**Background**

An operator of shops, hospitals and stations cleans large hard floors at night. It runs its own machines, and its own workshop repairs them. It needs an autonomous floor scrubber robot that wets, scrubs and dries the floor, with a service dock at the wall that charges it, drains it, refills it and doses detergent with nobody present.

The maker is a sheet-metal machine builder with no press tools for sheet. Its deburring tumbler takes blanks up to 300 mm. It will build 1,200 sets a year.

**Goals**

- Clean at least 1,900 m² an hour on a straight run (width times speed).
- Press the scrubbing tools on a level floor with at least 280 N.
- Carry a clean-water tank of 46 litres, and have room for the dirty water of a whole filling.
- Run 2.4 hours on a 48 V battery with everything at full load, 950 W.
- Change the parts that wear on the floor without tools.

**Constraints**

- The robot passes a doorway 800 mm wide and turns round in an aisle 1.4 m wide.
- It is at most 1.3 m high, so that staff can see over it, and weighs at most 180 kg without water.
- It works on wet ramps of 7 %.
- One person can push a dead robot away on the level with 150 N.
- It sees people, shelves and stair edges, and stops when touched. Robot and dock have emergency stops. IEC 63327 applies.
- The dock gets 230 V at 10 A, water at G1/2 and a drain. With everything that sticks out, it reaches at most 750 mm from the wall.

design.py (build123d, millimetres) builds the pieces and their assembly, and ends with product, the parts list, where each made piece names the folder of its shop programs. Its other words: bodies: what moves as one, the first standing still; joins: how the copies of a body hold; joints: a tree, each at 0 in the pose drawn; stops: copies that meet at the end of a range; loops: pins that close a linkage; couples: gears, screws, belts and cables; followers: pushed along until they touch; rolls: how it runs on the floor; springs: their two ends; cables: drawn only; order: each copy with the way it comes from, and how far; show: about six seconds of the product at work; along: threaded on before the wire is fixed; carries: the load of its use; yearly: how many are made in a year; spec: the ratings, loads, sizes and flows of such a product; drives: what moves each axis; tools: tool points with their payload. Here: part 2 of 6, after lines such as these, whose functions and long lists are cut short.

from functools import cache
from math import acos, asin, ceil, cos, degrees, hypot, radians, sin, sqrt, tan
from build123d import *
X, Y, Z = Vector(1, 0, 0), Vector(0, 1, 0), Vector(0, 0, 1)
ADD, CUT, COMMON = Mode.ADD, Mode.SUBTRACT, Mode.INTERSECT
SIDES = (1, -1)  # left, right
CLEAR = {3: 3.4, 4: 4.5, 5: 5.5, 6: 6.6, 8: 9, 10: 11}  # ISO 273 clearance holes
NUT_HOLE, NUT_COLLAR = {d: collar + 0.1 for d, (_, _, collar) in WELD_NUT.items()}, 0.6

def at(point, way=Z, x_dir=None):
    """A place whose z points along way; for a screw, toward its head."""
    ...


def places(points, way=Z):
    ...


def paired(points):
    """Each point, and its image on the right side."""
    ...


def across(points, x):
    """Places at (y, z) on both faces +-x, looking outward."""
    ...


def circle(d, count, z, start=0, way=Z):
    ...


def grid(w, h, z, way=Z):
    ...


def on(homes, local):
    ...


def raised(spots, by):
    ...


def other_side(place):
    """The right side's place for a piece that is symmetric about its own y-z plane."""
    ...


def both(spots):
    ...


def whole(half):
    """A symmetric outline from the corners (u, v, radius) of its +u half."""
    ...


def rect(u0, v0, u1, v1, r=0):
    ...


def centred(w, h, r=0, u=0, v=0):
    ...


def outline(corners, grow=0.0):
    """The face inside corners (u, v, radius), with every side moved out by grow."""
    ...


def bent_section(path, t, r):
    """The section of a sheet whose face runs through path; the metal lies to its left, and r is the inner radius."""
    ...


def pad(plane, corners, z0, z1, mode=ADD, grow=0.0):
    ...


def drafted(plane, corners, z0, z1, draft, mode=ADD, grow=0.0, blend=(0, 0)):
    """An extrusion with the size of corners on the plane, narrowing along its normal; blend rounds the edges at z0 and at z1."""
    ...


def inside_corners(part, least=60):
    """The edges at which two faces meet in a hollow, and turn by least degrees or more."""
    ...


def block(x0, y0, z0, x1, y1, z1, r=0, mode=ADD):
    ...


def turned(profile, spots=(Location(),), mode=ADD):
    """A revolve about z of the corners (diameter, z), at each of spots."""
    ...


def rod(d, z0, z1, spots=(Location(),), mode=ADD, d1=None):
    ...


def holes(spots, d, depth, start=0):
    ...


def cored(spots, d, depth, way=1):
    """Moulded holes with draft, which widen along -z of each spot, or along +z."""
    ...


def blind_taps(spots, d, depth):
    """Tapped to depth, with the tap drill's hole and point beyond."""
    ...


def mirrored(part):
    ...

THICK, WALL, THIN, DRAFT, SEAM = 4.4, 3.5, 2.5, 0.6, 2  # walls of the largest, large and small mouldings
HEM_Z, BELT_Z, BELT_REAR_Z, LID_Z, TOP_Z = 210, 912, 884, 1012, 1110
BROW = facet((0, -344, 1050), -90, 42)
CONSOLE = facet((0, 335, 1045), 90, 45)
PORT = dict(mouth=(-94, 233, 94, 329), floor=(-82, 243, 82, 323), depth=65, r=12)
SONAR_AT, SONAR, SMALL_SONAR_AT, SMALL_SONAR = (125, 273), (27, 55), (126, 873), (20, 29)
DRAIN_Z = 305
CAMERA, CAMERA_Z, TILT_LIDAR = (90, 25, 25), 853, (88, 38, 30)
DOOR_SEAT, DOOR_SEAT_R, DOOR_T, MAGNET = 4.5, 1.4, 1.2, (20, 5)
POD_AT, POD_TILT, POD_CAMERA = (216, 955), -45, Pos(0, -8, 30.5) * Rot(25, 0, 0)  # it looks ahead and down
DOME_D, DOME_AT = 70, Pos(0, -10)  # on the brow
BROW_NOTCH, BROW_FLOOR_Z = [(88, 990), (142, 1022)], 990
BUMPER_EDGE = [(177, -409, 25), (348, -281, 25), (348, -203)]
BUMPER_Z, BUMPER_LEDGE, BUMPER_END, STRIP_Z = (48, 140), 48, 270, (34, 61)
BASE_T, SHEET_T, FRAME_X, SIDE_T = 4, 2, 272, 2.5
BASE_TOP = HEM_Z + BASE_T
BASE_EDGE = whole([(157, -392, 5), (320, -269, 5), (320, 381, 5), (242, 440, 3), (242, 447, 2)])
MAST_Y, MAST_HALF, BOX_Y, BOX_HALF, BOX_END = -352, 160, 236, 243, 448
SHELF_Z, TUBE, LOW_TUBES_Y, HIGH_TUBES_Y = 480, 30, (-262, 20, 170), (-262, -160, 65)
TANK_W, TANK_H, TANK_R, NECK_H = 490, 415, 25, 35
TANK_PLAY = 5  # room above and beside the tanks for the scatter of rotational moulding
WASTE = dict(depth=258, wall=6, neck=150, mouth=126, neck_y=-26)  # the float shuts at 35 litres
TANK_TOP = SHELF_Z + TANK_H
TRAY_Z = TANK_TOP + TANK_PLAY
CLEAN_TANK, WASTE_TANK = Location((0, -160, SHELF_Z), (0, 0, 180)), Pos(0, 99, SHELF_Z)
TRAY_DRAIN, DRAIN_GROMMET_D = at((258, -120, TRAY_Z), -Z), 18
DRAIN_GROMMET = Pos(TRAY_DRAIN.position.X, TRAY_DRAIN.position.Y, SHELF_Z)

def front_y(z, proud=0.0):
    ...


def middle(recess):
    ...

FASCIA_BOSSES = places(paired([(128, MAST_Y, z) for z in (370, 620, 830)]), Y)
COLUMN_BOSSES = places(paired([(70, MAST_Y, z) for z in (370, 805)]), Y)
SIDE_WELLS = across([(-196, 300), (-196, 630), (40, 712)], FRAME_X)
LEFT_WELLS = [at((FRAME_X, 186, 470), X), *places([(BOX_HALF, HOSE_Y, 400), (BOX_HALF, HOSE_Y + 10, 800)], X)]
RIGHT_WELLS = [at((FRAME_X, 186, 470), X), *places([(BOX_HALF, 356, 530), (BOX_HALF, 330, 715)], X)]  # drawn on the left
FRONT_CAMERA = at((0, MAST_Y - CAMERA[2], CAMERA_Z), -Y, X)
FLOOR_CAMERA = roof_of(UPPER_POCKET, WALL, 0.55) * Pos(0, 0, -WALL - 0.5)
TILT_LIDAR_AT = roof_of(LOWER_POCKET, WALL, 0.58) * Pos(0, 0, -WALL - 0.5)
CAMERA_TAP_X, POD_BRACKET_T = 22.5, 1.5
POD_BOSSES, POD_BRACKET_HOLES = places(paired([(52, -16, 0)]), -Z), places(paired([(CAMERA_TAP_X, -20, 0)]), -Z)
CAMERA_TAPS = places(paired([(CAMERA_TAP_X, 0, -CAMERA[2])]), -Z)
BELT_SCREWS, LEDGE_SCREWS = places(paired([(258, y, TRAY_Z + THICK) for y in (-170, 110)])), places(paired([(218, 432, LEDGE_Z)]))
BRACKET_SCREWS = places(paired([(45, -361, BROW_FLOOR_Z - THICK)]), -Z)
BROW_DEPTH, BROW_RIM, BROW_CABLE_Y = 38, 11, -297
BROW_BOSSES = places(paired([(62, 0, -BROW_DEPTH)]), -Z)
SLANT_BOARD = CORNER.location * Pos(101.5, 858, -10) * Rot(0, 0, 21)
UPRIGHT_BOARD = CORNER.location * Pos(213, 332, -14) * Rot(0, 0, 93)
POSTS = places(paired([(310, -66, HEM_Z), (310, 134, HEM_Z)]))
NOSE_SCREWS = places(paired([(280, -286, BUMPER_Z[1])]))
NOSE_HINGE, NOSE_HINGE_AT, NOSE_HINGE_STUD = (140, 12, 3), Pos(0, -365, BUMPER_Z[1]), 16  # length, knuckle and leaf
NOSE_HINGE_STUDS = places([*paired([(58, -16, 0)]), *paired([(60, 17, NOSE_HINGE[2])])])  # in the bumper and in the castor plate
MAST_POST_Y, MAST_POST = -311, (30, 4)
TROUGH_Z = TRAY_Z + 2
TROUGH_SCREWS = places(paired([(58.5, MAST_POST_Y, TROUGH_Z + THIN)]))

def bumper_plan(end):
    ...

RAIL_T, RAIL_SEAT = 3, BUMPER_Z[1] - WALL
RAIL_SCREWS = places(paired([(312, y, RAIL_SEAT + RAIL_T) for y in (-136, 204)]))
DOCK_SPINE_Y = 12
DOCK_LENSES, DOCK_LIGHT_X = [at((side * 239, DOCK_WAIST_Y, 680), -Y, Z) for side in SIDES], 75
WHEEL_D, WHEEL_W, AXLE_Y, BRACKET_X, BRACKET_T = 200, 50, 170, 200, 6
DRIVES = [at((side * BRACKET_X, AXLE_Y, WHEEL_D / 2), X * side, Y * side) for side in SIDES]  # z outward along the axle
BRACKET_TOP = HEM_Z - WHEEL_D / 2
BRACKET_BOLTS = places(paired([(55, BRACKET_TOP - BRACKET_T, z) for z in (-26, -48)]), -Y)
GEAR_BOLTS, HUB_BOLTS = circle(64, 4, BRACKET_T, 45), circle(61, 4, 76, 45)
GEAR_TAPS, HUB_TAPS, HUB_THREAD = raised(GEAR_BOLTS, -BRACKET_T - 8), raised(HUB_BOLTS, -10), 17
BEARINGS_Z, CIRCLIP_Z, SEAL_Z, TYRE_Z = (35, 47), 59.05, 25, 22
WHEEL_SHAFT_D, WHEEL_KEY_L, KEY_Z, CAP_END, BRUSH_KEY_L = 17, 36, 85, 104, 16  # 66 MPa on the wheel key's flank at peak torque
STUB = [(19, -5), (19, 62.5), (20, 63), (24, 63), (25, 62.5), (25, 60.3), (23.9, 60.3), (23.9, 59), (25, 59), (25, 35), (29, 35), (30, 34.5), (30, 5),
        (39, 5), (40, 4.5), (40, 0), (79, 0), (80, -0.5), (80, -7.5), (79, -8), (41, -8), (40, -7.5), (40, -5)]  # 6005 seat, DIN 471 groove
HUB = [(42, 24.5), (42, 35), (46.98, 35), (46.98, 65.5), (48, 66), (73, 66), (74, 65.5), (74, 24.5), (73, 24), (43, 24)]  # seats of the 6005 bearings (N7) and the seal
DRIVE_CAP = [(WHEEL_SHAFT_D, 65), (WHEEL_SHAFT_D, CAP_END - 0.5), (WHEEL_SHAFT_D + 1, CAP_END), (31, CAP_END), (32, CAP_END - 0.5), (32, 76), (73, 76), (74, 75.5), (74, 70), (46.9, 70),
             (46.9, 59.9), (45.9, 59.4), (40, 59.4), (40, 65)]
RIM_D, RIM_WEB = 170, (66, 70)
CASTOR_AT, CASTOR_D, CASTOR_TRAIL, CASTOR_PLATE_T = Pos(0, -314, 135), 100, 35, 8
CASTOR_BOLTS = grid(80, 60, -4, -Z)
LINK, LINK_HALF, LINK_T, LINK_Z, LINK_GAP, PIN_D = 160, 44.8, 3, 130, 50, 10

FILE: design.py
YOKE_HALF, YOKE_T, YOKE_FLOOR, YOKE_EYE = 50.3, 4, -31, (40, -4)
LIFT_Y = (93, 133)  # frame pivots of the deck's and the squeegee's links
LIFTS = [Location((0, y, LINK_Z), (0, 0, turn)) for y, turn in zip(LIFT_Y, (180, 0))]  # +y along the links
LINKS = on(LIFTS, [Location(), Pos(0, 0, LINK_GAP) * Rot(0, 180, 0)])
YOKES = on(LIFTS, [Pos(0, LINK)])
LINK_BUSHES = across([(0, 0), (LINK, 0)], LINK_HALF)
LINK_PINS = on(LIFTS, places([(YOKE_HALF, y, z) for y, z in ((0, 0), (0, LINK_GAP), (LINK, 0), (LINK, LINK_GAP), (LINK + YOKE_EYE[0], YOKE_EYE[1]))], X))
EYE_SPACERS = on(YOKES, across([YOKE_EYE], 10.2))
ACTUATOR_L, STROKE = 180, 75  # eye to eye when drawn in
# For the deck and the squeegee: how far the rod stands out as drawn, the float and the plunger's shoulder.
# The brushes meet the floor after 30 and work at 50, with 324 N; the squeegee's wheels meet it after 38 and work at 70, in the middle of their float.
ROD_OUT, FLOATS, PLUNGER_L, WORK = (14, 2), (35, 65), (70, 100), (50, 70)
ROD_EYES = on(YOKES, [Pos(0, *YOKE_EYE)])
ACTUATORS = [eye * Pos(0, 0, ACTUATOR_L + out) for eye, out in zip(ROD_EYES, ROD_OUT)]  # the upper eye
CLEVIS_PINS = on(ACTUATORS, [at((10, 0, 0), X)])
BUSH_D, PLUNGER_BUSH_D, KEY_W, KEYWAY_DEPTH = 12, 16, 5, 2.3  # keys to DIN 6885
CLEVIS_H, SEAT_T, HEAD_WASHER_T, BUSH_FLANGE_T = 40, 3, 2.5, 2.5
TOWER_HALF, TOWER_W, TOWER_T, TOWER_WINDOW = 34, 40, 5, 22
TOWERS = [(BASE_TOP - eye.position.Z, CLEVIS_H + SEAT_T + shoulder - HEAD_WASHER_T) for eye, shoulder in zip(ACTUATORS, PLUNGER_L)]  # foot and top
TOWER_TOPS = [eye * Pos(0, 0, top) for eye, (_, top) in zip(ACTUATORS, TOWERS)]
SPRING_L = [shoulder - HEAD_WASHER_T - TOWER_T - BUSH_FLANGE_T for shoulder in PLUNGER_L]
SPRINGS = [dict(wire=3, outer=34, active_coils=5, free_length=71.5), dict(wire=1.6, outer=26, active_coils=7, free_length=105)]  # 5.5 and 0.66 N/mm
BUSH_REACH = SPRING_L[0] + BUSH_FLANGE_T - FLOATS[0]  # its end is the float's upper stop, and its flange bears under the tower
BUSH_NECK = TOWER_T - 0.8  # it ends under the head washer, however the bar's thickness strays
SPRING_GUIDES = (27, 20)  # each bush centres its spring on the seat
WIDE_PLUNGER_BUSH, PLUNGER_BUSH = ([(12.1, -BUSH_REACH), (guide - 1, -BUSH_REACH), (guide, 0.5 - BUSH_REACH), (guide, -BUSH_FLANGE_T), (35, -BUSH_FLANGE_T), (35, 0),
                                    (PLUNGER_BUSH_D + 0.05, 0), (PLUNGER_BUSH_D + 0.05, BUSH_NECK - 0.5), (15, BUSH_NECK), (12.1, BUSH_NECK)] for guide in SPRING_GUIDES)
YOKE_HOLES = places([*paired([(28, y, YOKE_FLOOR) for y in (0, 50)]), (0, 0, YOKE_FLOOR)], -Z)

DECK_Z, DECK_T, DECK_R, DECK_WAIST_R, DISC_D, DISC_PITCH, DISC_Y = LINK_Z + YOKE_FLOOR, 3, 138, 88, 254, 255, -96
DECK_SKEW = 12  # the tracks overlap by 5 mm before the bristles splay, and clean 503 mm
DECK = Location((0, DISC_Y, DECK_Z), (0, 0, -DECK_SKEW))
DISCS = on([DECK], [Pos(side * DISC_PITCH / 2, 0) for side in SIDES])
DECK_SCREWS = raised(on(YOKES[:1], YOKE_HOLES[:4]), DECK_T)
BRUSH_BOLTS, DRIVE_STUDS, HUB_MAGNETS = circle(70, 4, -DECK_T, 45, -Z), circle(76, 3, -31, 0, -Z), circle(70, 3, -31, 60, -Z)
BRUSH_HUB = [(16, -30.5), (16, -7.5), (17, -7), (35, -7), (36, -7.5), (36, -21), (99, -21), (100, -21.5), (100, -30.5), (99, -31), (17, -31)]
HUB_CONE = [(6.6, -48), (14, -48), (33.4, -38), (33.4, -31.5), (32.4, -31), (6.6, -31)]  # it finds the brush's 34 mm bore from 10 mm aside
STUD_HOLE = 11
DECK_NOZZLES = [disc * Pos(0, side * 72) for disc, side in zip(DISCS, SIDES)]
JET_D = 1  # a jet in each nozzle shares the solution evenly between the discs
EJECTOR_D, EJECTOR_TIP = 10, 72  # 4 above the brushes; the deck's last 10 mm of lift push them off their magnets
EJECTOR_HOLE = 24  # the deck swings on its links, and must find the welded pins again as it rises
EJECTORS = on(DISCS, [Pos(0, side * 105, EJECTOR_TIP - DECK_Z) for side in SIDES])

SWING_AT = YOKES[1] * Pos(0, YOKE_EYE[0], YOKE_FLOOR)
SWING, WASHER_T, ARM_T, ARM_Z = 15, 2, 4, 93
SWING_PLAY, STOP_PLAY = 0.6, 0.5  # along the swing pin, and on each side of the stop stud: room for the sheets' scatter and their coat
SWING_PIN = [(9, -12), (9, 0), (19, 0), (20, -0.5), (20, -8 - SWING_PLAY), (55, -8 - SWING_PLAY), (56, -8.5 - SWING_PLAY), (56, -11.5), (55, -12)]
REAR_ARC, FRONT_ARC = (501, 801), (457, 1342)  # y in the middle, radius
BODY_HALF, BODY_Z, BLADE_T, BAND_T, BAND_H, BAND_Z = 325, (52, 87), 4, 1.5, 20, 62  # the band lies in the middle of the rear blade, which turns over to a new edge
REAR_BLADE, FRONT_BLADE = dict(half=360, z=(32, 92)), dict(half=352, z=(34, 84))
REAR_BAND_X, FRONT_BAND_X, NOTCH_PITCH = (-280, -190, -70, 70, 190, 280), (-250, -125, 0, 125, 250), 80  # no thumb screw stands behind a support wheel
SUCTION_AT = Pos(0, 479, ARM_Z)
SUCTION_BOW = 160  # the hose bows aside along the back panel, and straightens as the squeegee drops
KNOBS, KNOB_THREAD = places(paired([(80, 436, ARM_Z + ARM_T)])), 13
ROLLERS = places(paired([(300, 412, 110)]))
ROLLER_ROOM = 30.8  # the nylon roller swells in the wet
ROLLER_AXLE = [(6.6, 0), (6.6, 55), (9, 55), (10, 54.5), (10, 33), (25, 33), (26, 32.5), (26, ROLLER_ROOM), (11.9, ROLLER_ROOM), (11.9, 0.5), (10.9, 0)]
WING_X, SUPPORT_AT, SUPPORT_SLOT = 130, (532, 63), (60, 70)  # as set, the rear blade is pressed 6 and the front blade 4; the slots take up wear
SUPPORTS, SUPPORT_BOSS_H, STOP_STUD_D = across([SUPPORT_AT], WING_X), 6, 12
SUPPORT_SCREWS = places(paired([(112, y, ARM_Z + SUPPORT_BOSS_H + ARM_T) for y in (464, 481)]))

# ---------------------------------------------------------------- sizes: what the frame carries
BATTERY, BATTERY_AT, BATTERY_STOP_T = (380, 235, 190), Pos(0, 97.5, BASE_TOP + TUBE), 5
TUBE_L, TUBE_WALL = 2 * (FRAME_X - SIDE_T), 2
TUBES = [*[Pos(0, y, BASE_TOP + TUBE / 2) for y in LOW_TUBES_Y], *[Pos(0, y, SHELF_Z - SHEET_T - TUBE / 2) for y in HIGH_TUBES_Y]]
BATTERY_BOLTS = places([(-BATTERY[0] / 2 - BATTERY_STOP_T, y, 274) for y in (30, 120)], -X)  # behind the right door; the battery slides out to the left
MAST_SCREWS = across([(MAST_POST_Y, z) for z in (520, 800)], MAST_HALF + MAST_POST[1])  # behind the side panels; the whole front comes off with them
WATER_Y, PORT_H, FOOT_T = -215, 36, 8
STRAINER_AT, DRAIN_PUMP_AT = Pos(-200, WATER_Y, BASE_TOP), Pos(205, -105, BASE_TOP)
PUMPS = [Location((-70, WATER_Y + 35, BASE_TOP), (0, 0, -90)), Location((-180, 330, BASE_TOP), (0, 0, 180))]
VALVES = [Pos(70, WATER_Y, BASE_TOP), Pos(-120, 412, BASE_TOP)]
STRAINER_FEET, PUMP_FEET = places([(-32, 0, 0), (-20, 28, 0)], -Z), places([(-10, 32, 0), (-10, -32, 0)], -Z)
VALVE_FEET, DRAIN_PUMP_FEET = places([(0, 25, 0), (0, -25, 0)], -Z), places([(0, 39, 0), (0, -39, 0)], -Z)
FLOOR_SCREWS = raised([*on([STRAINER_AT], STRAINER_FEET), *on(PUMPS, PUMP_FEET), *on(VALVES, VALVE_FEET), *on([DRAIN_PUMP_AT], DRAIN_PUMP_FEET)], BASE_T)
GROMMET_D, HOSE_GROMMET_D = 30, 22
MOTOR_CABLES, DECK_HOSES = places(paired([(95, 262, BASE_TOP)])), on(DECK_NOZZLES, [Pos(0, -1, BASE_TOP - DECK_Z)])
BRAKE_CABLES = places(paired([(62, 262, BASE_TOP)]))
SHELF_CABLES, MAST_CABLES = places(paired([(100, -322, SHELF_Z)])), places(paired([(110, MAST_Y, z) for z in (420, 700)]), -Y)
FRAME_WELLS, BOX_WELLS = [*SIDE_WELLS[:3], LEFT_WELLS[0]], [*LEFT_WELLS[1:], *map(other_side, RIGHT_WELLS[1:])]
EXHAUST_AT, EXHAUST_GROMMET_D = Pos(115, 405, BASE_TOP), 54


def on_wall(x, z):
    return at((x, BOX_Y + SHEET_T, z), Y, -X)


def ears(size):
    return places(paired([(size[0] / 2 + 7, 0, 2)]))


COMPUTER, DRIVER, CONVERTER, CONTACTOR, HUB_BOX, CHARGER = (160, 120, 50), (140, 95, 35), (100, 50, 35), (50, 60, 55), (110, 60, 28), (200, 130, 70)
SAFETY_RELAY, CHARGE_DIODE = (80, 60, 30), (60, 50, 25)
COMPUTER_AT, CONTACTOR_AT, SAFETY_AT, DRIVERS = on_wall(125, 800), on_wall(-135, 490), on_wall(0, 495), [on_wall(side * 120, 380) for side in (-1, 1)]
CONVERTER_AT, DIODE_AT = (on_wall(side * 212, 630) * Rot(0, 0, 90) for side in SIDES)
WALL_SCREWS = [spot for home, size in ((COMPUTER_AT, COMPUTER), (CONVERTER_AT, CONVERTER), (CONTACTOR_AT, CONTACTOR), (SAFETY_AT, SAFETY_RELAY), (DIODE_AT, CHARGE_DIODE), *[(home, DRIVER) for home in DRIVERS])
               for spot in on([home], ears(size))]
COVER_HALF, COVER_Y, COVER_Z, COVER_SLIT = 182, 305, (560, 700), (268, 283)  # the boards' leads leave downward through the slit
EDGE_STRIP_W, EDGE_STRIP_T = 10, 1.5  # it keeps the leads off the cut edge of the cover's lip
COVER_LIP_Y = COVER_SLIT[1] + EDGE_STRIP_T
COVER_SCREWS = [on_wall(x, COVER_Z[1] + 12) * Pos(0, 0, SHEET_T) for x in (-150, 0, 150)]
SENSOR_HUB_AT = at((0, MAST_Y + SHEET_T, 555), Y, -X)
BOARD, BOARD_T, STANDOFF_D, STANDOFF_H, LIGHT_BOARD = (160, 100), 1.6, 4.2, 8, (100, 12)
BOARD_R, PLUG_PITCH, PLUG_Y = 2, 17, 41
PLUG_ROWS = {PLUG_Y: ("supply", "computer", "drivers", "stop", "beacon", "lights", "relay", "blower"),
             -PLUG_Y: ("deck actuator", "drain pump", "pump", "valve", "spray pump", "spray valve", "contactor", "squeegee actuator")}
CONTROL_PLUGS = {name: ((k - 3.5) * PLUG_PITCH, y) for y, names in PLUG_ROWS.items() for k, name in enumerate(names)}
POWER_PLUGS, POWER_Y, POLE_PITCH, FUSE_Y = {"battery": -60, "drives": -30, "blower": -5, "converter": 15, "bars": 55}, -33, 18, 18
FUSED, SCREWED = ("drives", "blower", "converter"), ("battery", "drives", "bars")
BOARD_SCREWS = grid(BOARD[0] - 10, BOARD[1] - 10, BOARD_T)
CONTROL_AT, POWER_AT = (on_wall(side * 90, 630) * Pos(0, 0, STANDOFF_H - SHEET_T) for side in SIDES)
DOCK_CONTROL_AT = at((0, DOCK_SPINE_Y + STANDOFF_H, 610), Y, -X)
STANDOFFS = raised(on([CONTROL_AT, POWER_AT], BOARD_SCREWS), -BOARD_T - STANDOFF_H)
DOCK_STANDOFFS = raised(on([DOCK_CONTROL_AT], BOARD_SCREWS), -BOARD_T - STANDOFF_H)
MOUNT_H, BLOWER_SPACER = 15, 55
BLOWER_AT = on_wall(-135, 825) * Pos(0, 0, BLOWER_SPACER)
BLOWER_MOUNTS = on([BLOWER_AT], circle(168, 3, 0, 30))
BLOWER_FEET = raised(BLOWER_MOUNTS, -BLOWER_SPACER)
TANK_BACK, SPIGOT_L = WASTE_TANK.position.Y + WASTE["depth"] / 2, 5
AIR_FITTINGS = places([(BLOWER_AT.position.X, TANK_BACK, BLOWER_AT.position.Z), (0, TANK_BACK, 840)], Y)
FLOAT_VALVE_AT, FLOAT_KEY = at(AIR_FITTINGS[0].position, Y, -X), centred(6, 3, 0, 0, 18)  # a lug in a notch of the fitting keeps the float's cage upright
WASTE_FITTING, DUMP_FITTING, DUMP_DROP, DUMP_REACH = at((205, 30, SHELF_Z), -Z), at((195, 145, SHELF_Z), -Z, Y), 23, 48
CLEAN_FITTING, OVERFLOW_AT, RINSE_FITTING = at((STRAINER_AT.position.X, WATER_Y, SHELF_Z), -Z), at((165, -205, SHELF_Z), -Z), at((-100, 187, TANK_TOP))
PORT_FITTING = at((0, front_y(middle(PORT)) + PORT["depth"] + WALL, DRAIN_Z), Y, X)
FITTING_HOLE, DUMP_HOLE, AIR_HOLE, FILL_HOLE, FILL_PIPE = 20, 34, 42, 42, 34
LEVEL_SENSORS = places([(150, -240, TANK_TOP), (100, 187, TANK_TOP)])
TANK_BOSSES, BOSS_H, BOSS_HOLE = on([CLEAN_TANK, WASTE_TANK], across([(85, 232)], TANK_W / 2)), FRAME_X - SIDE_T - TANK_W / 2 - TANK_PLAY, 14
TANK_WASHERS = raised(TANK_BOSSES, BOSS_H + TANK_PLAY + SIDE_T)
BACK_SCREWS = places(paired([(BOX_HALF - 13, BOX_END + SHEET_T, z) for z in (250, 550, 850)]), Y)
ISOLATOR_AT, RELEASE_AT = places([(-170, BOX_END + SHEET_T, 520), (170, BOX_END + SHEET_T, 560)], Y)
REAR_SONARS = [at((side * 195, BOX_END, 420), Y, -X) for side in SIDES]
BRACKET_FEET = places(paired([(30, MAST_Y + 2 * SHEET_T, 718)]), Y)
LIDAR_TAPS, TILT_TAPS = grid(48, 36, -BROW_DEPTH, -Z), places(paired([(30, 0, -TILT_LIDAR[2])]), -Z)
DOME, DISPLAY_AT = BROW.location * DOME_AT, CONSOLE.location
LIGHT_BOARDS = [*both([SLANT_BOARD * Pos(0, 0, -BOARD_T), UPRIGHT_BOARD * Pos(0, 0, -BOARD_T)])]
DOCK_LENS, DOCK_LIGHT_Z = (300, 22, 15), 4.2
DOCK_LIGHTS = [Pos(side * DOCK_LIGHT_X, 0, DOCK_LIGHT_Z - BOARD_T) for side in SIDES]


# ---------------------------------------------------------------- frame
def folded(plane, path, t, z0, z1, r=None):
    """A length of bent sheet."""
    pad(plane, bent_section(path, t, r or t), z0, z1)


def channel(half, web, end, lip=0):
    path = [(-half, end), (-half, web), (half, web), (half, end)]
    return [(lip - half, end), *path, (half - lip, end)] if lip else path


def make_base_plate():
    with BuildPart() as plate:
        pad(Plane.XY, BASE_EDGE, HEM_Z, BASE_TOP)
        rod(104, 0, 150, on(DISCS, [Pos(0, 2)]), CUT)
        holes([*DECK_HOSES, *BRAKE_CABLES], HOSE_GROMMET_D, BASE_T)
        for eye in ACTUATORS:
            pad(Plane(eye), centred(46, 96, 22, 0, 17), -200, 0, CUT)
        holes(MOTOR_CABLES, GROMMET_D, BASE_T)
        holes(raised(POSTS, BASE_T), CLEAR[6], BASE_T)
        rod(24, 0, SHELF_Z - HEM_Z, [OVERFLOW_AT], CUT)
        rod(14, 0, TRAY_Z - HEM_Z, [TRAY_DRAIN], CUT)
        holes(on(DRIVES, BRACKET_BOLTS), NUT_HOLE[8], 12)
        holes(FLOOR_SCREWS, CLEAR[4], BASE_T)
        block(-85, 45, HEM_Z, 85, 68, BASE_TOP, 10, CUT)
        holes([EXHAUST_AT], EXHAUST_GROMMET_D, BASE_T)
    return plate.part


def make_cross_tube():
    with BuildPart() as tube:
        pad(Plane.YZ, centred(TUBE, TUBE, 2 * TUBE_WALL), -TUBE_L / 2, TUBE_L / 2)
        pad(Plane.YZ, centred(TUBE, TUBE, 2 * TUBE_WALL), -TUBE_L / 2, TUBE_L / 2, CUT, -TUBE_WALL)
    return tube.part


def make_battery_stop():
    face = -BATTERY[0] / 2
    with BuildPart() as stop:
        pad(Plane.YZ, rect(LOW_TUBES_Y[1] - TUBE / 2, BATTERY_AT.position.Z, LOW_TUBES_Y[2] + TUBE / 2, 292, 3), face - BATTERY_STOP_T, face)
        holes(BATTERY_BOLTS, CLEAR[8], BATTERY_STOP_T)
    return stop.part


@cache
def make_left_side_frame():
    with BuildPart() as frame:
        pad(Plane.YZ, [(-280, BASE_TOP), (258, BASE_TOP), (258, 560), (230, 620), (230, 885, 10), (-280, 885, 10)], FRAME_X - SIDE_T, FRAME_X)
        for screw in BELT_SCREWS[::2]:
            folded(Plane.XZ, [(FRAME_X, 880), (FRAME_X, TRAY_Z), (TANK_W / 2 + TANK_PLAY, TRAY_Z)], SIDE_T, -screw.position.Y - 25, -screw.position.Y + 25)
        for window in (rect(-165, 243, 222, 446, 4), rect(-165, 515, 185, 680, 20), rect(-235, 745, 185, 850, 20)):
            pad(Plane.YZ, window, 260, 280, CUT)
        holes(FRAME_WELLS, NUT_HOLE[5], SIDE_T)
        holes(BELT_SCREWS[::2], NUT_HOLE[5], 8)
        rod(BOSS_HOLE, 0, 30, TANK_BOSSES, CUT)
    return frame.part


def make_right_side_frame():
    return mirrored(make_left_side_frame())


def make_shelf():
    post_x, post_y = MAST_HALF + MAST_POST[1], [MAST_POST_Y + side * MAST_POST[0] / 2 for side in SIDES]
    with BuildPart() as shelf:
        edge = [(150, MAST_Y + SHEET_T), (150, post_y[0]), (post_x, post_y[0]), (post_x, post_y[1]), (190, post_y[1]), (TUBE_L / 2, -280), (TUBE_L / 2, BOX_Y)]
        pad(Plane.XY, whole(edge), SHELF_Z - SHEET_T, SHELF_Z)
        rod(40, -1, 5, [CLEAN_FITTING, OVERFLOW_AT], CUT)
        for outlet, w in ((WASTE_FITTING, 38), (DUMP_FITTING, 52)):  # the waste tank is lowered ahead of its place and pushed back
            pad(Plane.XY, centred(w, w + 40, w / 2 - 1, outlet.position.X, outlet.position.Y - 20), 470, 490, CUT)
        holes([DRAIN_GROMMET], DRAIN_GROMMET_D, SHEET_T)
        rod(26, 100, 170, ACTUATORS[:1], CUT)
        holes(SHELF_CABLES, GROMMET_D, SHEET_T)
    return shelf.part


def plug_way(backs, t):
    """A slot for the plug of a USB lead (12.35 x 6.5) in the sheet behind each sensor."""
    for back in backs:
        pad(Plane(back), centred(16, 9, 3), -t, 0, CUT)


def make_sensor_mast():
    with BuildPart() as mast:
        folded(Plane.XY, channel(MAST_HALF, MAST_Y, -300), SHEET_T, BASE_TOP + 4, 888)
        for window in (rect(-96, 228, 96, 335, 8), rect(-45, 420, 45, 470, 8), rect(-45, 486, 45, 518, 8), rect(-58, 600, 58, 695, 6), rect(-58, 738, 58, 818, 6)):
            pad(Plane.XZ, window, 340, 360, CUT)
        holes(raised([*FASCIA_BOSSES, *COLUMN_BOSSES], SHEET_T), CLEAR[5], SHEET_T)
        holes(on([FRONT_CAMERA], CAMERA_TAPS), CLEAR[3], 0, -SHEET_T)
        plug_way(raised([FRONT_CAMERA], -CAMERA[2]), SHEET_T)
        holes(MAST_CABLES, GROMMET_D, SHEET_T)
        holes([*BRACKET_FEET, *on([SENSOR_HUB_AT], ears(HUB_BOX))], NUT_HOLE[4], 8)
        holes(MAST_SCREWS, NUT_HOLE[5], 8)
    return mast.part


MAST_POSTS = [Location((0, MAST_POST_Y, 0), (0, 0, 90 - 90 * side)) for side in SIDES]


def make_mast_post():
    """Its upright carries the mast, and its arm the fill trough."""
    w, t = MAST_POST
    with BuildPart() as post:
        folded(Plane.XZ, [(MAST_HALF + t, BASE_TOP), (MAST_HALF + t, TROUGH_Z), (45, TROUGH_Z)], t, -w / 2, w / 2)
        holes(in_frame(MAST_POSTS[0], MAST_SCREWS[:2]), CLEAR[5], t)
        holes(in_frame(MAST_POSTS[0], TROUGH_SCREWS[:1]), NUT_HOLE[4], THIN + t)
    return post.part


def make_rear_box():
    with BuildPart() as box:
        folded(Plane.XY, channel(BOX_HALF, BOX_Y, BOX_END, 22), SHEET_T, BASE_TOP, BELT_REAR_Z - 4)
        for window in (rect(268, 240, 428, 365, 15), rect(268, 570, 420, 680, 15)):
            pad(Plane.YZ, window, -260, 260, CUT)
        holes(BOX_WELLS, NUT_HOLE[5], SHEET_T)
        holes([*BACK_SCREWS, *WALL_SCREWS, *COVER_SCREWS], NUT_HOLE[4], 6)
        holes(BLOWER_FEET, NUT_HOLE[5], SHEET_T)
        rod(STANDOFF_D, 0, SHEET_T, STANDOFFS, CUT)
        rod(60, 0, 12, AIR_FITTINGS, CUT)
        for way in (centred(40, 85, 12, 208, 280), centred(40, 85, 12, -208, 280), centred(86, 24, 10, 128, 458), centred(46, 52, 22, 205, 450)):  # beside and over the battery
            pad(Plane.XZ, way, -BOX_Y - 4, -BOX_Y + 2, CUT)
    return box.part


BELT_BRACKET_T = 3
BELT_BRACKETS = [screw * Location((0, 0, -THICK), (0, 0, 90 - 90 * side)) for screw, side in zip(LEDGE_SCREWS, SIDES)]


def make_belt_bracket():
    """It takes the pull of the handle into the rear box."""
    wall = BOX_HALF - SHEET_T - LEDGE_SCREWS[0].position.X
    with BuildPart() as bracket:
        folded(Plane.XZ, [(wall, -40), (wall, 0), (-12, 0)], BELT_BRACKET_T, -10, 10)
        holes([Location()], NUT_HOLE[6], BELT_BRACKET_T)
    return bracket.part


def make_board_cover():
    """Bedded on sealing tape, with its corners sealed; neither is drawn"""
    wall, (floor, roof), t = BOX_Y + SHEET_T, COVER_Z, SHEET_T
    with BuildPart() as cover:
        folded(Plane.YZ, [(COVER_LIP_Y, floor), (COVER_Y, floor), (COVER_Y, roof), (wall + t, roof), (wall + t, roof + 24)], t, -COVER_HALF, COVER_HALF)
        for side in SIDES:
            pad(Plane.XY, centred(12, 12, 0, side * COVER_HALF, COVER_Y), floor + 2 * t + 1, roof - 2 * t - 1, CUT)
        folded(Plane.XY, channel(COVER_HALF, COVER_Y, wall)[::-1], t, floor + 3 * t + 1, roof - 3 * t - 1)
        holes(COVER_SCREWS, CLEAR[4], t)
    return cover.part


def make_edge_strip():
    edge, back, floor = COVER_SLIT[1], COVER_SLIT[1] + EDGE_STRIP_W, COVER_Z[0]
    with BuildPart() as strip:
        pad(Plane.YZ, rect(edge, floor - EDGE_STRIP_T, back, floor + SHEET_T + EDGE_STRIP_T, 1), -COVER_HALF, COVER_HALF)
        pad(Plane.YZ, rect(COVER_LIP_Y, floor, back, floor + SHEET_T), -COVER_HALF, COVER_HALF, CUT)
    return strip.part


def make_cable_seal():
    with BuildPart() as seal:
        block(3 - COVER_HALF, BOX_Y + SHEET_T, COVER_Z[0], COVER_HALF - 3, COVER_SLIT[0], COVER_Z[0] + 15)
    return seal.part


def make_link_tower():
    with BuildPart() as tower:
        folded(Plane.XZ, whole([(YOKE_HALF, LINK_Z - 14), (YOKE_HALF, HEM_Z)]), YOKE_T, -LIFT_Y[1] - 17, -LIFT_Y[0] + 17)
        rod(PIN_D + 0.2, -110, 110, [LINK_PINS[k] for k in (0, 1, 5, 6)], CUT)
    return tower.part


def tower(foot, top):
    with BuildPart() as part:
        folded(Plane.XZ, whole([(TOWER_HALF, foot), (TOWER_HALF, top)]), TOWER_T, -TOWER_W / 2, TOWER_W / 2)
        holes([Pos(0, 0, top)], PLUNGER_BUSH_D, TOWER_T)
        holes(across([(0, 0)], TOWER_HALF), TOWER_WINDOW, TOWER_T)  # the clevis pin goes in here
    return part.part


def make_actuator_tower():
    return tower(*TOWERS[0])


def make_squeegee_tower():
    return tower(*TOWERS[1])


def make_ejector_pin():
    return revolved([(0, 0), (EJECTOR_D, 0), (EJECTOR_D, HEM_Z - EJECTOR_TIP), (0, HEM_Z - EJECTOR_TIP)])


POST_TUBE = (50, 3, HEM_Z - CASTOR_AT.position.Z - 2 * CASTOR_PLATE_T)


def make_castor_post():
    with BuildPart() as post:
        with BuildSketch():
            Circle(POST_TUBE[0] / 2)
            Circle(POST_TUBE[0] / 2 - POST_TUBE[1], mode=CUT)
        extrude(amount=POST_TUBE[2])
    return post.part


def make_castor_plate():
    with BuildPart() as plate:
        with BuildSketch():
            RectangleRounded(144, 88, 8)
            Circle(6, mode=CUT)  # vents the post
        extrude(amount=CASTOR_PLATE_T)
        holes(CASTOR_BOLTS, 8, 12)
        holes(in_frame(CASTOR_AT, on([NOSE_HINGE_AT], NOSE_HINGE_STUDS[2:])), CLEAR[6], CASTOR_PLATE_T)
    return plate.part


def make_castor_doubler():
    """Spreads a knock at a kerb to the mast's posts and the first cross tube."""
    with BuildPart() as plate:
        with BuildSketch():
            RectangleRounded(200, 100, 8)
        extrude(amount=CASTOR_PLATE_T)
    return plate.part


POST_D, POST_L, POST_THREAD, BUMPER_FRAME_T, APRON_T = 16, HEM_Z - RAIL_SEAT, 15, 3, 4
BUMPER_FRAME = [(175, -403, 2 * APRON_T), (342, -278, 2 * APRON_T), (342, BUMPER_END - 4)]
CASTOR_NOTCH = whole([(40, 0), (40, 80, 10)])  # the castor's wheel swings through it when the robot backs


def make_bumper_frame():
    with BuildPart() as frame:
        pad(Plane.XY, whole(BUMPER_FRAME), RAIL_SEAT - BUMPER_FRAME_T, RAIL_SEAT)
        pad(Plane.XY, bumper_plan(400), 120, 150, CUT, -BUMPER_LEDGE)
        holes([*POSTS, *on([NOSE_HINGE_AT], NOSE_HINGE_STUDS[:2])], CLEAR[6], 90)
        holes([*NOSE_SCREWS, *RAIL_SCREWS], NUT_HOLE[6], 10)
    return frame.part


def make_bumper_apron():
    """It backs the nose down to its safety edge."""
    path = [(BUMPER_FRAME[2][0], BUMPER_EDGE[2][1] - 6), *[c[:2] for c in BUMPER_FRAME[1::-1]]]
    with BuildPart() as apron:
        folded(Plane.XY, whole(path)[::-1], APRON_T, BUMPER_Z[0] + 2, RAIL_SEAT - BUMPER_FRAME_T)
        pad(Plane.XZ.offset(-BUMPER_FRAME[0][1]), CASTOR_NOTCH, -APRON_T, 0, CUT)
    return apron.part


POST_ENDS = [Location(), at((0, 0, -POST_L), -Z)]


def make_bumper_post():
    with BuildPart() as post:
        rod(POST_D, -POST_L, 0)
        blind_taps(POST_ENDS, 6, POST_THREAD)
    return post.part


def make_back_panel():
    with BuildPart() as panel:
        pad(Plane.XZ, rect(-BOX_HALF, HEM_Z, BOX_HALF, BELT_REAR_Z - 3, 4), -BOX_END - SHEET_T, -BOX_END)
        pad(Plane.XZ, rect(-28, 715, 28, 850, 26), -460, -440, CUT)  # the suction hose enters here
        with BuildSketch(Plane.XZ.offset(-BOX_END)):
            with Locations((135, 760), (-135, 760), (135, 330)):
                with GridLocations(1, 16, 1, 7):
                    SlotOverall(120, 6)
        extrude(amount=-SHEET_T, mode=CUT)
        holes(BACK_SCREWS, CLEAR[4], SHEET_T)
        holes([ISOLATOR_AT, RELEASE_AT], 22.4, SHEET_T)
        for sonar in REAR_SONARS:
            pad(Plane(sonar), centred(*SMALL_SONAR, 0.45 * SMALL_SONAR[0]), 0, SHEET_T, CUT, 0.3)
    return panel.part


def side_view(place, v=0.0, depth=0.0):
    point = (place * Pos(0, v, -depth)).position
    return point.Y, point.Z

def make_sensor_bracket():
    wall = MAST_Y + SHEET_T
    top, back = Vector(side_view(FLOOR_CAMERA, 12, CAMERA[2])), Vector(side_view(FLOOR_CAMERA, 0, CAMERA[2]))
    along, root = (back - top).normalized(), Vector(wall, 742)
    low, end = Vector(side_view(TILT_LIDAR_AT, 0, TILT_LIDAR[2])), Vector(side_view(TILT_LIDAR_AT, -16, TILT_LIDAR[2]))
    path = [top, back + along * (root - back).dot(along), root, low + (low - end) * ((wall - low.X) / (low - end).X), end]
    with BuildPart() as bracket:
        folded(Plane.YZ, [(p.X, p.Y) for p in path], SHEET_T, -42, 42)
        holes([*on([FLOOR_CAMERA], CAMERA_TAPS), *on([TILT_LIDAR_AT], TILT_TAPS)], CLEAR[3], 0, -SHEET_T)
        plug_way([FLOOR_CAMERA * Pos(0, 0, -CAMERA[2]), TILT_LIDAR_AT * Pos(0, 0, -TILT_LIDAR[2])], SHEET_T)
        holes(BRACKET_FEET, CLEAR[4], SHEET_T)
    return bracket.part


def make_lidar_bracket():
    top, low = Vector(side_view(BROW.location, 34, BROW_DEPTH)), Vector(side_view(BROW.location, 0, BROW_DEPTH))
    foot = BROW_FLOOR_Z + SHEET_T
    knee = low + (low - top) * ((foot - low.Y) / (low - top).Y)
    with BuildPart() as bracket:
        folded(Plane.YZ, [(top.X, top.Y), (knee.X, foot), (-371, foot)], SHEET_T, -72, 72)
        holes(on([DOME], LIDAR_TAPS), CLEAR[3], 0, -SHEET_T)
        holes(on([BROW.location], BROW_BOSSES), CLEAR[4], 0, -SHEET_T)
        holes(raised([DOME], -BROW_DEPTH), 14, SHEET_T)
        holes(BRACKET_SCREWS, NUT_HOLE[4], 8)
    return bracket.part


def make_camera_bracket():
    top, low = Vector(side_view(POD_CAMERA, 12, CAMERA[2])), Vector(side_view(POD_CAMERA, 0, CAMERA[2]))
    knee = low + (low - top) * ((POD_BRACKET_T - low.Y) / (low - top).Y)
    with BuildPart() as bracket:
        folded(Plane.YZ, [(top.X, top.Y), (knee.X, POD_BRACKET_T), (-26, POD_BRACKET_T)], POD_BRACKET_T, -30, 30)
        holes(on([POD_CAMERA], CAMERA_TAPS), CLEAR[3], 0, -POD_BRACKET_T)
        plug_way(raised([POD_CAMERA], -CAMERA[2]), POD_BRACKET_T)
        holes(POD_BRACKET_HOLES, NUT_HOLE[3], POD_BRACKET_T)
    return bracket.part


# ---------------------------------------------------------------- wheel drive
def make_wheel_bracket():
    with BuildPart() as bracket:
        folded(Plane.YZ, [(-48, BRACKET_T), (BRACKET_TOP, BRACKET_T), (BRACKET_TOP, -61)][::-1], BRACKET_T, -70, 70, 9)
        pad(Plane.XY, whole([(46, -48, 20), (70, 70), (70, 120)]), -70, 10, COMMON)
        holes([Pos(0, 0, BRACKET_T)], 40.2, BRACKET_T)
        holes(GEAR_BOLTS, CLEAR[6], BRACKET_T)
        holes(BRACKET_BOLTS, CLEAR[8], BRACKET_T)
    return bracket.part


def make_stub_axle():
    with BuildPart() as stub:
        turned(STUB)
        holes(GEAR_BOLTS, CLEAR[6], 14, BRACKET_T)
    return stub.part


def make_wheel_hub():
    with BuildPart() as hub:
        turned(HUB)
        blind_taps(HUB_TAPS, 6, HUB_THREAD)
    return hub.part


def keyway(d, z0, z1):
    """DIN 6885 keyway 5 wide in a bore."""
    block(0, -KEY_W / 2, z0, d / 2 + KEYWAY_DEPTH, KEY_W / 2, z1, mode=CUT)


def make_drive_cap():
    with BuildPart() as cap:
        turned(DRIVE_CAP)
        keyway(WHEEL_SHAFT_D, 64, CAP_END)
        holes(HUB_BOLTS, CLEAR[6], 6)
    return cap.part


RIM_FOOT_D = RIM_D + 2 * (RIM_WEB[1] - TYRE_Z) * tan(radians(DRAFT))


@cache
def rim_form():
    with BuildPart() as form:
        rod(RIM_FOOT_D, TYRE_Z, RIM_WEB[1], d1=RIM_D)
    return form.part


def make_rim():
    with BuildPart() as rim:
        add(rim_form())
        turned([(0, TYRE_Z), (RIM_FOOT_D - 8, TYRE_Z), (RIM_D - 8, RIM_WEB[0], 2), (0, RIM_WEB[0])], mode=CUT)
        for k in range(8):
            drafted(Plane.XY.offset(RIM_WEB[0]).rotated((0, 0, 45 * k)), rect(41, -1.4, RIM_D / 2 - 2, 1.4, 0.9), -36, 1, -DRAFT)
        fillet(inside_corners(rim.part).filter_by(lambda e: e.center().Z > RIM_WEB[0] - 35), 1)
        cored([Pos(0, 0, RIM_WEB[1])], 47.1, 4)
        cored(raised(HUB_BOLTS, -6), CLEAR[6], 4)
    return rim.part


TYRE_EDGE = [(WHEEL_D, TYRE_Z, 6), (WHEEL_D, TYRE_Z + WHEEL_W, 6)]


def make_tyre():
    with BuildPart() as tyre:
        turned([(RIM_FOOT_D, TYRE_Z), *TYRE_EDGE, (RIM_D, TYRE_Z + WHEEL_W), (RIM_D, RIM_WEB[1])])
    return tyre.part


def key_seat(d, z, length):
    pad(Plane.YZ, centred(KEY_W - 0.03, length, 2.45, 0, z), d / 2 - 3, d, CUT)


def make_gear_housing():
    with BuildPart() as housing:
        turned([(WHEEL_SHAFT_D + 0.2, -5), (39.9, -5), (39.9, -8), (80, -8), (80, -70), (12, -70), (12, -66), (62, -66), (62, -26), (WHEEL_SHAFT_D + 0.2, -26)])
        holes(GEAR_TAPS, 6, 15)
    return housing.part


def make_planet_carrier():
    with BuildPart() as carrier:
        d = WHEEL_SHAFT_D - 0.02
        turned([(0, CAP_END + 1), (d - 1, CAP_END + 1), (d, CAP_END + 0.5), (d, -26.1), (60, -26.1), (60, -65.9), (11, -65.9), (11, -44), (0, -44)])
        key_seat(WHEEL_SHAFT_D, KEY_Z, WHEEL_KEY_L)
    return carrier.part


def make_motor_housing():
    with BuildPart() as housing:
        turned([(10.1, -70), (80, -70), (80, -115), (10.1, -115), (10.1, -111), (74, -111), (74, -74), (10.1, -74)])
        block(-12, 38, -108, 12, 47, -80, 3)  # terminal box
    return housing.part


def make_stator():
    with BuildPart() as stator:
        turned([(43, -79), (74, -79), (74, -106), (43, -106)])
    return stator.part


def make_rotor():
    with BuildPart() as rotor:
        turned([(0, -45), (10, -45), (10, -74.1), (16, -74.1), (16, -79), (42, -79), (42, -106), (16, -106), (16, -110.9), (10, -110.9), (10, -143), (0, -143)])
    return rotor.part


def make_brake():
    with BuildPart() as brake:
        turned([(10.4, -115), (70, -115), (70, -133), (66, -135), (10.4, -135)])
        block(-4, 33, -133, 4, 75, -127, 2)  # release lever
    return brake.part


def make_encoder():
    with BuildPart() as encoder:
        turned([(10.4, -135), (44, -135), (44, -145), (42, -146), (0, -146), (0, -144), (10.4, -144)])
    return encoder.part


def ring(bore, outside, z0, z1):
    with BuildPart() as part:
        turned([(bore, z0), (outside, z0), (outside, z1), (bore, z1)])
    return part.part


def make_magnet():
    return revolved([(0, 0), (MAGNET[0], 0), MAGNET, (0, MAGNET[1])])


def make_circlip():
    with BuildPart() as clip:
        with BuildSketch():
            Circle(15)
            Circle(STUB[6][0] / 2, mode=CUT)
            Rectangle(4, 20, align=(Align.CENTER, Align.MIN), mode=CUT)
        extrude(amount=1.2)
    return clip.part


def key(length):
    with BuildPart() as part:
        pad(Plane.YZ, centred(KEY_W, length, 2.45), 0, KEY_W)
    return part.part


def make_castor_top():
    with BuildPart() as top:
        pad(Plane.XY, centred(100, 80, 8), -4, 0)
        turned([(0, -4), (62, -4), (62, -10), (20, -10), (20, -18), (34, -18), (34, -22), (0, -22)])
        holes(CASTOR_BOLTS, CLEAR[8], 4)
    return top.part


CASTOR_AXLE = at((0, CASTOR_TRAIL, CASTOR_D / 2 - CASTOR_AT.position.Z), X)


def make_castor_fork():
    low = CASTOR_AXLE.position.Z
    with BuildPart() as fork:
        turned([(20.1, -10.05), (66, -10.05), (66, -24), (36, -24), (36, -17.95), (20.1, -17.95)])
        for side in SIDES:
            pad(Plane.YZ, [(-25, -22), (25, -22), (CASTOR_TRAIL + 16, low - 12, 10), (CASTOR_TRAIL - 10, low - 12, 10)], side * 18.5 - 1.5, side * 18.5 + 1.5)
        rod(12, -23, 23, [CASTOR_AXLE])
    return fork.part


def wheel(bore, d, w, r):
    with BuildPart() as part:
        turned([(bore, -w / 2 - 0.9), (bore + 12, -w / 2 - 0.9), (0.6 * d, -w / 4), (0.65 * d, -w / 2), (d, -w / 2, r), (d, w / 2, r), (0.65 * d, w / 2), (0.6 * d, w / 4), (bore + 12, w / 2 + 0.9), (bore, w / 2 + 0.9)])
    return part.part


# ---------------------------------------------------------------- lifts
def make_link():
    with BuildPart() as link:
        folded(Plane.XZ, [(LINK_HALF, -13), (LINK_HALF, 19), (-LINK_HALF, 19), (-LINK_HALF, -13)], LINK_T, -LINK - 13, 13)
        pad(Plane.YZ, [(-13, -13, 6), (LINK + 13, -13, 6), (LINK + 13, 25), (-13, 25)], -50, 50, COMMON)
        block(-25, 20, 10, 25, LINK - 20, 25, 12, CUT)
        holes(LINK_BUSHES, BUSH_D, LINK_T)
    return link.part


def bush(bore, outside, length, flange, t):
    with BuildPart() as part:
        turned([(bore, t), (flange, t), (flange, 0), (outside, 0), (outside, t - length), (bore, t - length)])
    return part.part


def make_yoke():
    with BuildPart() as yoke:
        folded(Plane.XZ, [(-YOKE_HALF, 64), (-YOKE_HALF, YOKE_FLOOR), (YOKE_HALF, YOKE_FLOOR), (YOKE_HALF, 64)], YOKE_T, -72, 16)
        pad(Plane.YZ, [(-16, -40), (72, -40), (72, 34, 8), (14, 64, 8), (-16, 64, 8)], -60, 60, COMMON)
        holes(places([(YOKE_HALF, y, z) for y, z in ((0, 0), (0, LINK_GAP), YOKE_EYE)], X), PIN_D + 0.2, 2 * YOKE_HALF)
        holes(YOKE_HOLES[:4], NUT_HOLE[6], YOKE_T)
        holes(YOKE_HOLES[4:], STOP_STUD_D, YOKE_T)
        holes([at((0, YOKE_EYE[0], YOKE_FLOOR), -Z)], NUT_HOLE[8], YOKE_T)
    return yoke.part


def pin_profile(grip):
    """A headed pin with a DIN 6799 groove just beyond grip."""
    d, groove = PIN_D - 0.05, -grip - 0.2
    return [(0, 2.5), (15, 2.5), (16, 2), (16, 0), (d, 0), (d, groove), (8, groove), (8, groove - 1.05), (d, groove - 1.05), (d, groove - 2), (d - 1, groove - 2.5), (0, groove - 2.5)]


LINK_GRIP = 2 * YOKE_HALF + 0.5  # with room for the scatter of two bends
LINK_PIN, CLEVIS_PIN = pin_profile(LINK_GRIP), pin_profile(20)
CLIPS = [*raised(LINK_PINS, -LINK_GRIP - 1.22), *raised(CLEVIS_PINS, -21.22)]


def revolved(profile):
    with BuildPart() as part:
        turned(profile)
    return part.part


def make_link_pin():
    return revolved(LINK_PIN)


def make_clevis_pin():
    return revolved(CLEVIS_PIN)


SPACER = (14, 1.5, YOKE_HALF - YOKE_T - 10.4)


def make_eye_spacer():
    return ring(SPACER[0] - 2 * SPACER[1], SPACER[0], 0, SPACER[2])


def make_e_clip():
    with BuildPart() as clip:
        with BuildSketch():
            Circle(8)
            Circle(4, mode=CUT)
            Polygon((0, 3.3), (0, -3.3), (9, -4.5), (9, 4.5), align=None, mode=CUT)
        extrude(amount=1)
    return clip.part


def make_actuator():
    with BuildPart() as case:
        pad(Plane.YZ, [(-9, -24), (9, -24), (9, 9, 8.9), (-9, 9, 8.9)], -5, 5)
        block(-20, -20, -48, 20, 58, -22, 19)
        rod(34, -160, -48)
        rod(36, -118, -48, [Pos(0, 38)])
        rod(20.1, -160, -50, mode=CUT)
        holes([at((6, 0, 0), X)], PIN_D + 0.05, 12)
    return case.part


def make_actuator_rod():
    with BuildPart() as push:
        rod(20, -10, ACTUATOR_L - 55)
        holes([at((11, 0, 0), X)], PIN_D + 0.05, 22)
    return push.part


def make_clevis():
    with BuildPart() as clevis:
        block(-10, -10, -12, 10, 10, 30)
        rod(18, 30, CLEVIS_H)
        block(-5.1, -11, -13, 5.1, 11, 20, mode=CUT)
        holes([at((11, 0, 0), X)], PIN_D, 22)
        holes([Pos(0, 0, CLEVIS_H)], 10, 20)
    return clevis.part


def plunger(shoulder):
    return revolved([(0, -16), (10, -16), (10, 0), (11.95, 0), (11.95, shoulder), (18, shoulder), (18, shoulder + 8), (0, shoulder + 8)])


def make_plunger_bush():
    return revolved(PLUNGER_BUSH)


def make_wide_plunger_bush():
    return revolved(WIDE_PLUNGER_BUSH)


def spring(size, length):
    return ring(size["outer"] - 2 * size["wire"], size["outer"], 0, length)


def make_deck_spring():
    return spring(SPRINGS[0], SPRING_L[0])


def make_squeegee_spring():
    return spring(SPRINGS[1], SPRING_L[1])


# ---------------------------------------------------------------- brush deck
def deck_outline(r, z0, z1, mode=ADD):
    """Two lobes of radius r; the castor swivels in the waist between them."""
    with BuildSketch(Plane.XY.offset(z0), mode=Mode.PRIVATE) as lobes:
        with GridLocations(DISC_PITCH, 1, 2, 1):
            Circle(r)
        fillet([v for v in lobes.vertices() if abs(v.X) < 0.1 and abs(v.Y) > 1], DECK_WAIST_R + DECK_R - r)
    extrude(lobes.sketch, z1 - z0, mode=mode)


def in_frame(home, spots):
    return on([home.inverse()], spots)


def make_deck_plate():
    with BuildPart() as plate:
        deck_outline(DECK_R, -DECK_T, 0)
        holes(in_frame(DECK, DISCS), 40.2, DECK_T)
        holes(in_frame(DECK, [*on(DISCS, BRUSH_BOLTS), *DECK_SCREWS]), CLEAR[6], DECK_T)
        holes(in_frame(DECK, DECK_NOZZLES), 12, DECK_T)
        rod(EJECTOR_HOLE, 0, DECK_Z, in_frame(DECK, EJECTORS), CUT)
    return plate.part


@cache
def skirt_form():
    with BuildPart() as form:
        deck_outline(DECK_R + 3, -57, 3)
    return form.part


def make_skirt():
    with BuildPart() as skirt:
        add(skirt_form())
        deck_outline(DECK_R, -57, 0, CUT)
        deck_outline(DECK_R - 9, 0, 3, CUT)
    return skirt.part


def make_brush_motor():
    with BuildPart() as case:
        turned([(16.1, -DECK_T), (40, -DECK_T), (40, 0), (90, 0), (90, 62), (82, 64), (82, 158), (76, 165), (0, 165), (0, 31), (31, 31), (31, 19.9), (16.1, 19.9)])
        holes(raised(BRUSH_BOLTS, -DECK_T), 6, 14)
    return case.part


def make_brush_shaft():
    with BuildPart() as shaft:
        turned([(0, -30.8), (15, -30.8), (15.96, -30.3), (15.96, -7), (22, -7), (22, -DECK_T - 0.1), (15.96, -DECK_T - 0.1), (15.96, 20), (30, 20), (30, 30), (0, 30)])
        key_seat(16, -18, BRUSH_KEY_L)
        holes([at((0, 0, -31), -Z)], 6, 16)
    return shaft.part


def make_brush_hub():
    with BuildPart() as hub:
        turned(BRUSH_HUB)
        keyway(16, -32, -6)
        holes(DRIVE_STUDS, 6, 10)
        holes(HUB_MAGNETS, MAGNET[0] + 0.1, MAGNET[1])
    return hub.part


def make_hub_cone():
    return revolved(HUB_CONE)


def make_drive_stud():
    return revolved([(0, -8), (6, -8), (6, 0), (10, 0), (10, 3.5), (3, 9), (0, 9)])


def make_brush():
    with BuildPart() as brush:
        turned([(34, -33), (112, -33), (116, -37), (156, -37), (160, -31), (240, -31), (246, -46), (DISC_D, -69), (150, -69), (150, -46), (34, -46)])
        holes(raised(DRIVE_STUDS, 10), STUD_HOLE, 10)
        holes(circle(136, 8, -30), 10, 17)  # the solution falls through here
    return brush.part


def make_keeper_ring():
    with BuildPart() as keeper:
        turned([(34, -33), (112, -33), (112, -31), (34, -31)])
        holes(raised(DRIVE_STUDS, 10), STUD_HOLE, 10)
    return keeper.part


def fitting(hole, barb, wall, length):
    """A flanged hose barb; z = 0 is the wall's outside."""
    return revolved([(barb - 4, -wall), (hole, -wall), (hole, 0), (hole + 10, 0), (hole + 10, 3), (barb, 3), (barb, length - 2), (barb - 1, length), (barb - 4, length)])


# ---------------------------------------------------------------- squeegee
def on_arc(arc, x, out=0.0):
    """The y of an arc at x, moved out to the rear."""
    return arc[0] - arc[1] + sqrt((arc[1] + out) ** 2 - x ** 2)


def strip_face(front, rear, half, front_out=0.0, rear_out=0.0):
    a, b = [[(x, on_arc(arc, x, out)) for x in (-half, 0, half)] for arc, out in ((front, front_out), (rear, rear_out))]
    return Face(Wire([Edge.make_three_point_arc(*a), Edge.make_line(a[2], b[2]), Edge.make_three_point_arc(*b[::-1]), Edge.make_line(b[0], a[0])]))


def crescent(z0, grow0, z1, grow1, half=BODY_HALF, mode=ADD):
    loft([Pos(0, 0, z) * strip_face(FRONT_ARC, REAR_ARC, half + g, -g, g) for z, g in ((z0, grow0), (z1, grow1))], ruled=True, mode=mode)


def band_screws(arc, xs, out, way):
    radial = [Vector(x, on_arc(arc, x) - arc[0] + arc[1]).normalized() for x in xs]
    return [at(Vector(0, arc[0] - arc[1], BAND_Z) + r * (arc[1] + way * out), r * way) for r in radial]


REAR_SCREWS, FRONT_SCREWS = band_screws(REAR_ARC, REAR_BAND_X, BLADE_T + BAND_T, 1), band_screws(FRONT_ARC, FRONT_BAND_X, BLADE_T + BAND_T, -1)
BAND_TAPS = raised([*REAR_SCREWS, *FRONT_SCREWS], -BLADE_T - BAND_T)
CAST_SLOPE = tan(radians(1.5))
PARTING_GROW = (BODY_Z[1] - BAND_Z) * CAST_SLOPE


def squeegee_top():
    parting = Plane.XY.offset(BODY_Z[1])
    crescent(BODY_Z[1], PARTING_GROW, ARM_Z, PARTING_GROW - 6 * CAST_SLOPE)
    for spot, w in [*[(k, 30) for k in KNOBS], *[(r, 26) for r in ROLLERS]]:
        x, y = spot.position.X, spot.position.Y
        drafted(parting, [(x - w / 2, y - w / 2, 12), (x + w / 2, y - w / 2, 12), (x + w / 2, on_arc(FRONT_ARC, x, 8)), (x - w / 2, on_arc(FRONT_ARC, x, 8))], 0, ARM_Z - BODY_Z[1], 1.5)
    rod(21, ARM_Z - ROLLERS[0].position.Z, 0, ROLLERS, d1=20)
    for front, rear in zip(SUPPORT_SCREWS[:2], SUPPORT_SCREWS[2:]):
        drafted(Plane.XY.offset(ARM_Z), rect(front.position.X - 8, front.position.Y - 8, rear.position.X + 8, rear.position.Y + 8, 7), -1, SUPPORT_BOSS_H, 3)
    rod(39, 0, 32, [SUCTION_AT], d1=37.4)  # 38 mm hose


@cache
def squeegee_form():
    with BuildPart() as form:
        squeegee_top()
    return form.part


def make_squeegee_body(drilled=True):
    with BuildPart() as body:
        squeegee_top()
        crescent(BODY_Z[0], (BODY_Z[0] - BAND_Z) * CAST_SLOPE, BODY_Z[1], PARTING_GROW)
        crescent(BODY_Z[0] - 1, -5.3, BODY_Z[1], -6.3, BODY_HALF - 12, CUT)
        rod(19.2, -ARM_T - KNOB_THREAD, -ARM_T - 5, KNOBS, d1=19.8)
        rod(30, -7, 33, [SUCTION_AT], CUT, 28)
        if drilled:
            holes(BAND_TAPS, 4, 7, -1)
            holes(raised(KNOBS, -ARM_T), 8, KNOB_THREAD)
            blind_taps(ROLLERS, 6, 17)
            holes(SUPPORT_SCREWS, 6, ARM_T + SUPPORT_BOSS_H + 7)
    return body.part


def curved_strip(arc, half, out0, out1, z0, z1):
    """A strip that lies along an arc and ends square to it."""
    turn = degrees(asin(half / arc[1]))
    section = Pos(0, arc[0] - arc[1]) * Rot(0, 0, 90 - turn) * (Plane.XZ * outline(rect(arc[1] + out0, z0, arc[1] + out1, z1)))
    revolve(section, Axis((0, arc[0] - arc[1], 0), Z), 2 * turn)


BAND_HALF = BODY_HALF - 8
NOTCH, NOTCHES = (6, 10), band_screws(FRONT_ARC, [(k - 3.5) * NOTCH_PITCH for k in range(8)], 0, -1)
REAR_BAND_Z, FRONT_BAND_Z = (BAND_Z - BAND_H / 2, BAND_Z + BAND_H / 2), (BAND_Z - BAND_H / 2, FRONT_BLADE["z"][1])


def make_rear_blade():
    with BuildPart() as blade:
        curved_strip(REAR_ARC, REAR_BLADE["half"], 0, BLADE_T, *REAR_BLADE["z"])
        holes(REAR_SCREWS, CLEAR[5], 7)
    return blade.part


def make_front_blade():
    with BuildPart() as blade:
        curved_strip(FRONT_ARC, FRONT_BLADE["half"], -BLADE_T, 0, *FRONT_BLADE["z"])
        holes(FRONT_SCREWS, CLEAR[5], 7)
        for spot in NOTCHES:
            pad(Plane(spot.position, Z.cross(Plane(spot).z_dir), Plane(spot).z_dir), centred(NOTCH[0], 2 * NOTCH[1], 0, 0, FRONT_BLADE["z"][0] - BAND_Z), -1, 6, CUT)
    return blade.part


def make_rear_band():
    with BuildPart() as band:
        curved_strip(REAR_ARC, BAND_HALF, BLADE_T, BLADE_T + BAND_T, *REAR_BAND_Z)
        holes(REAR_SCREWS, CLEAR[4], 3, -1)
    return band.part


def make_front_band():
    with BuildPart() as band:
        curved_strip(FRONT_ARC, BAND_HALF, -BLADE_T - BAND_T, -BLADE_T, *FRONT_BAND_Z)
        holes(FRONT_SCREWS, CLEAR[4], 3, -1)
    return band.part
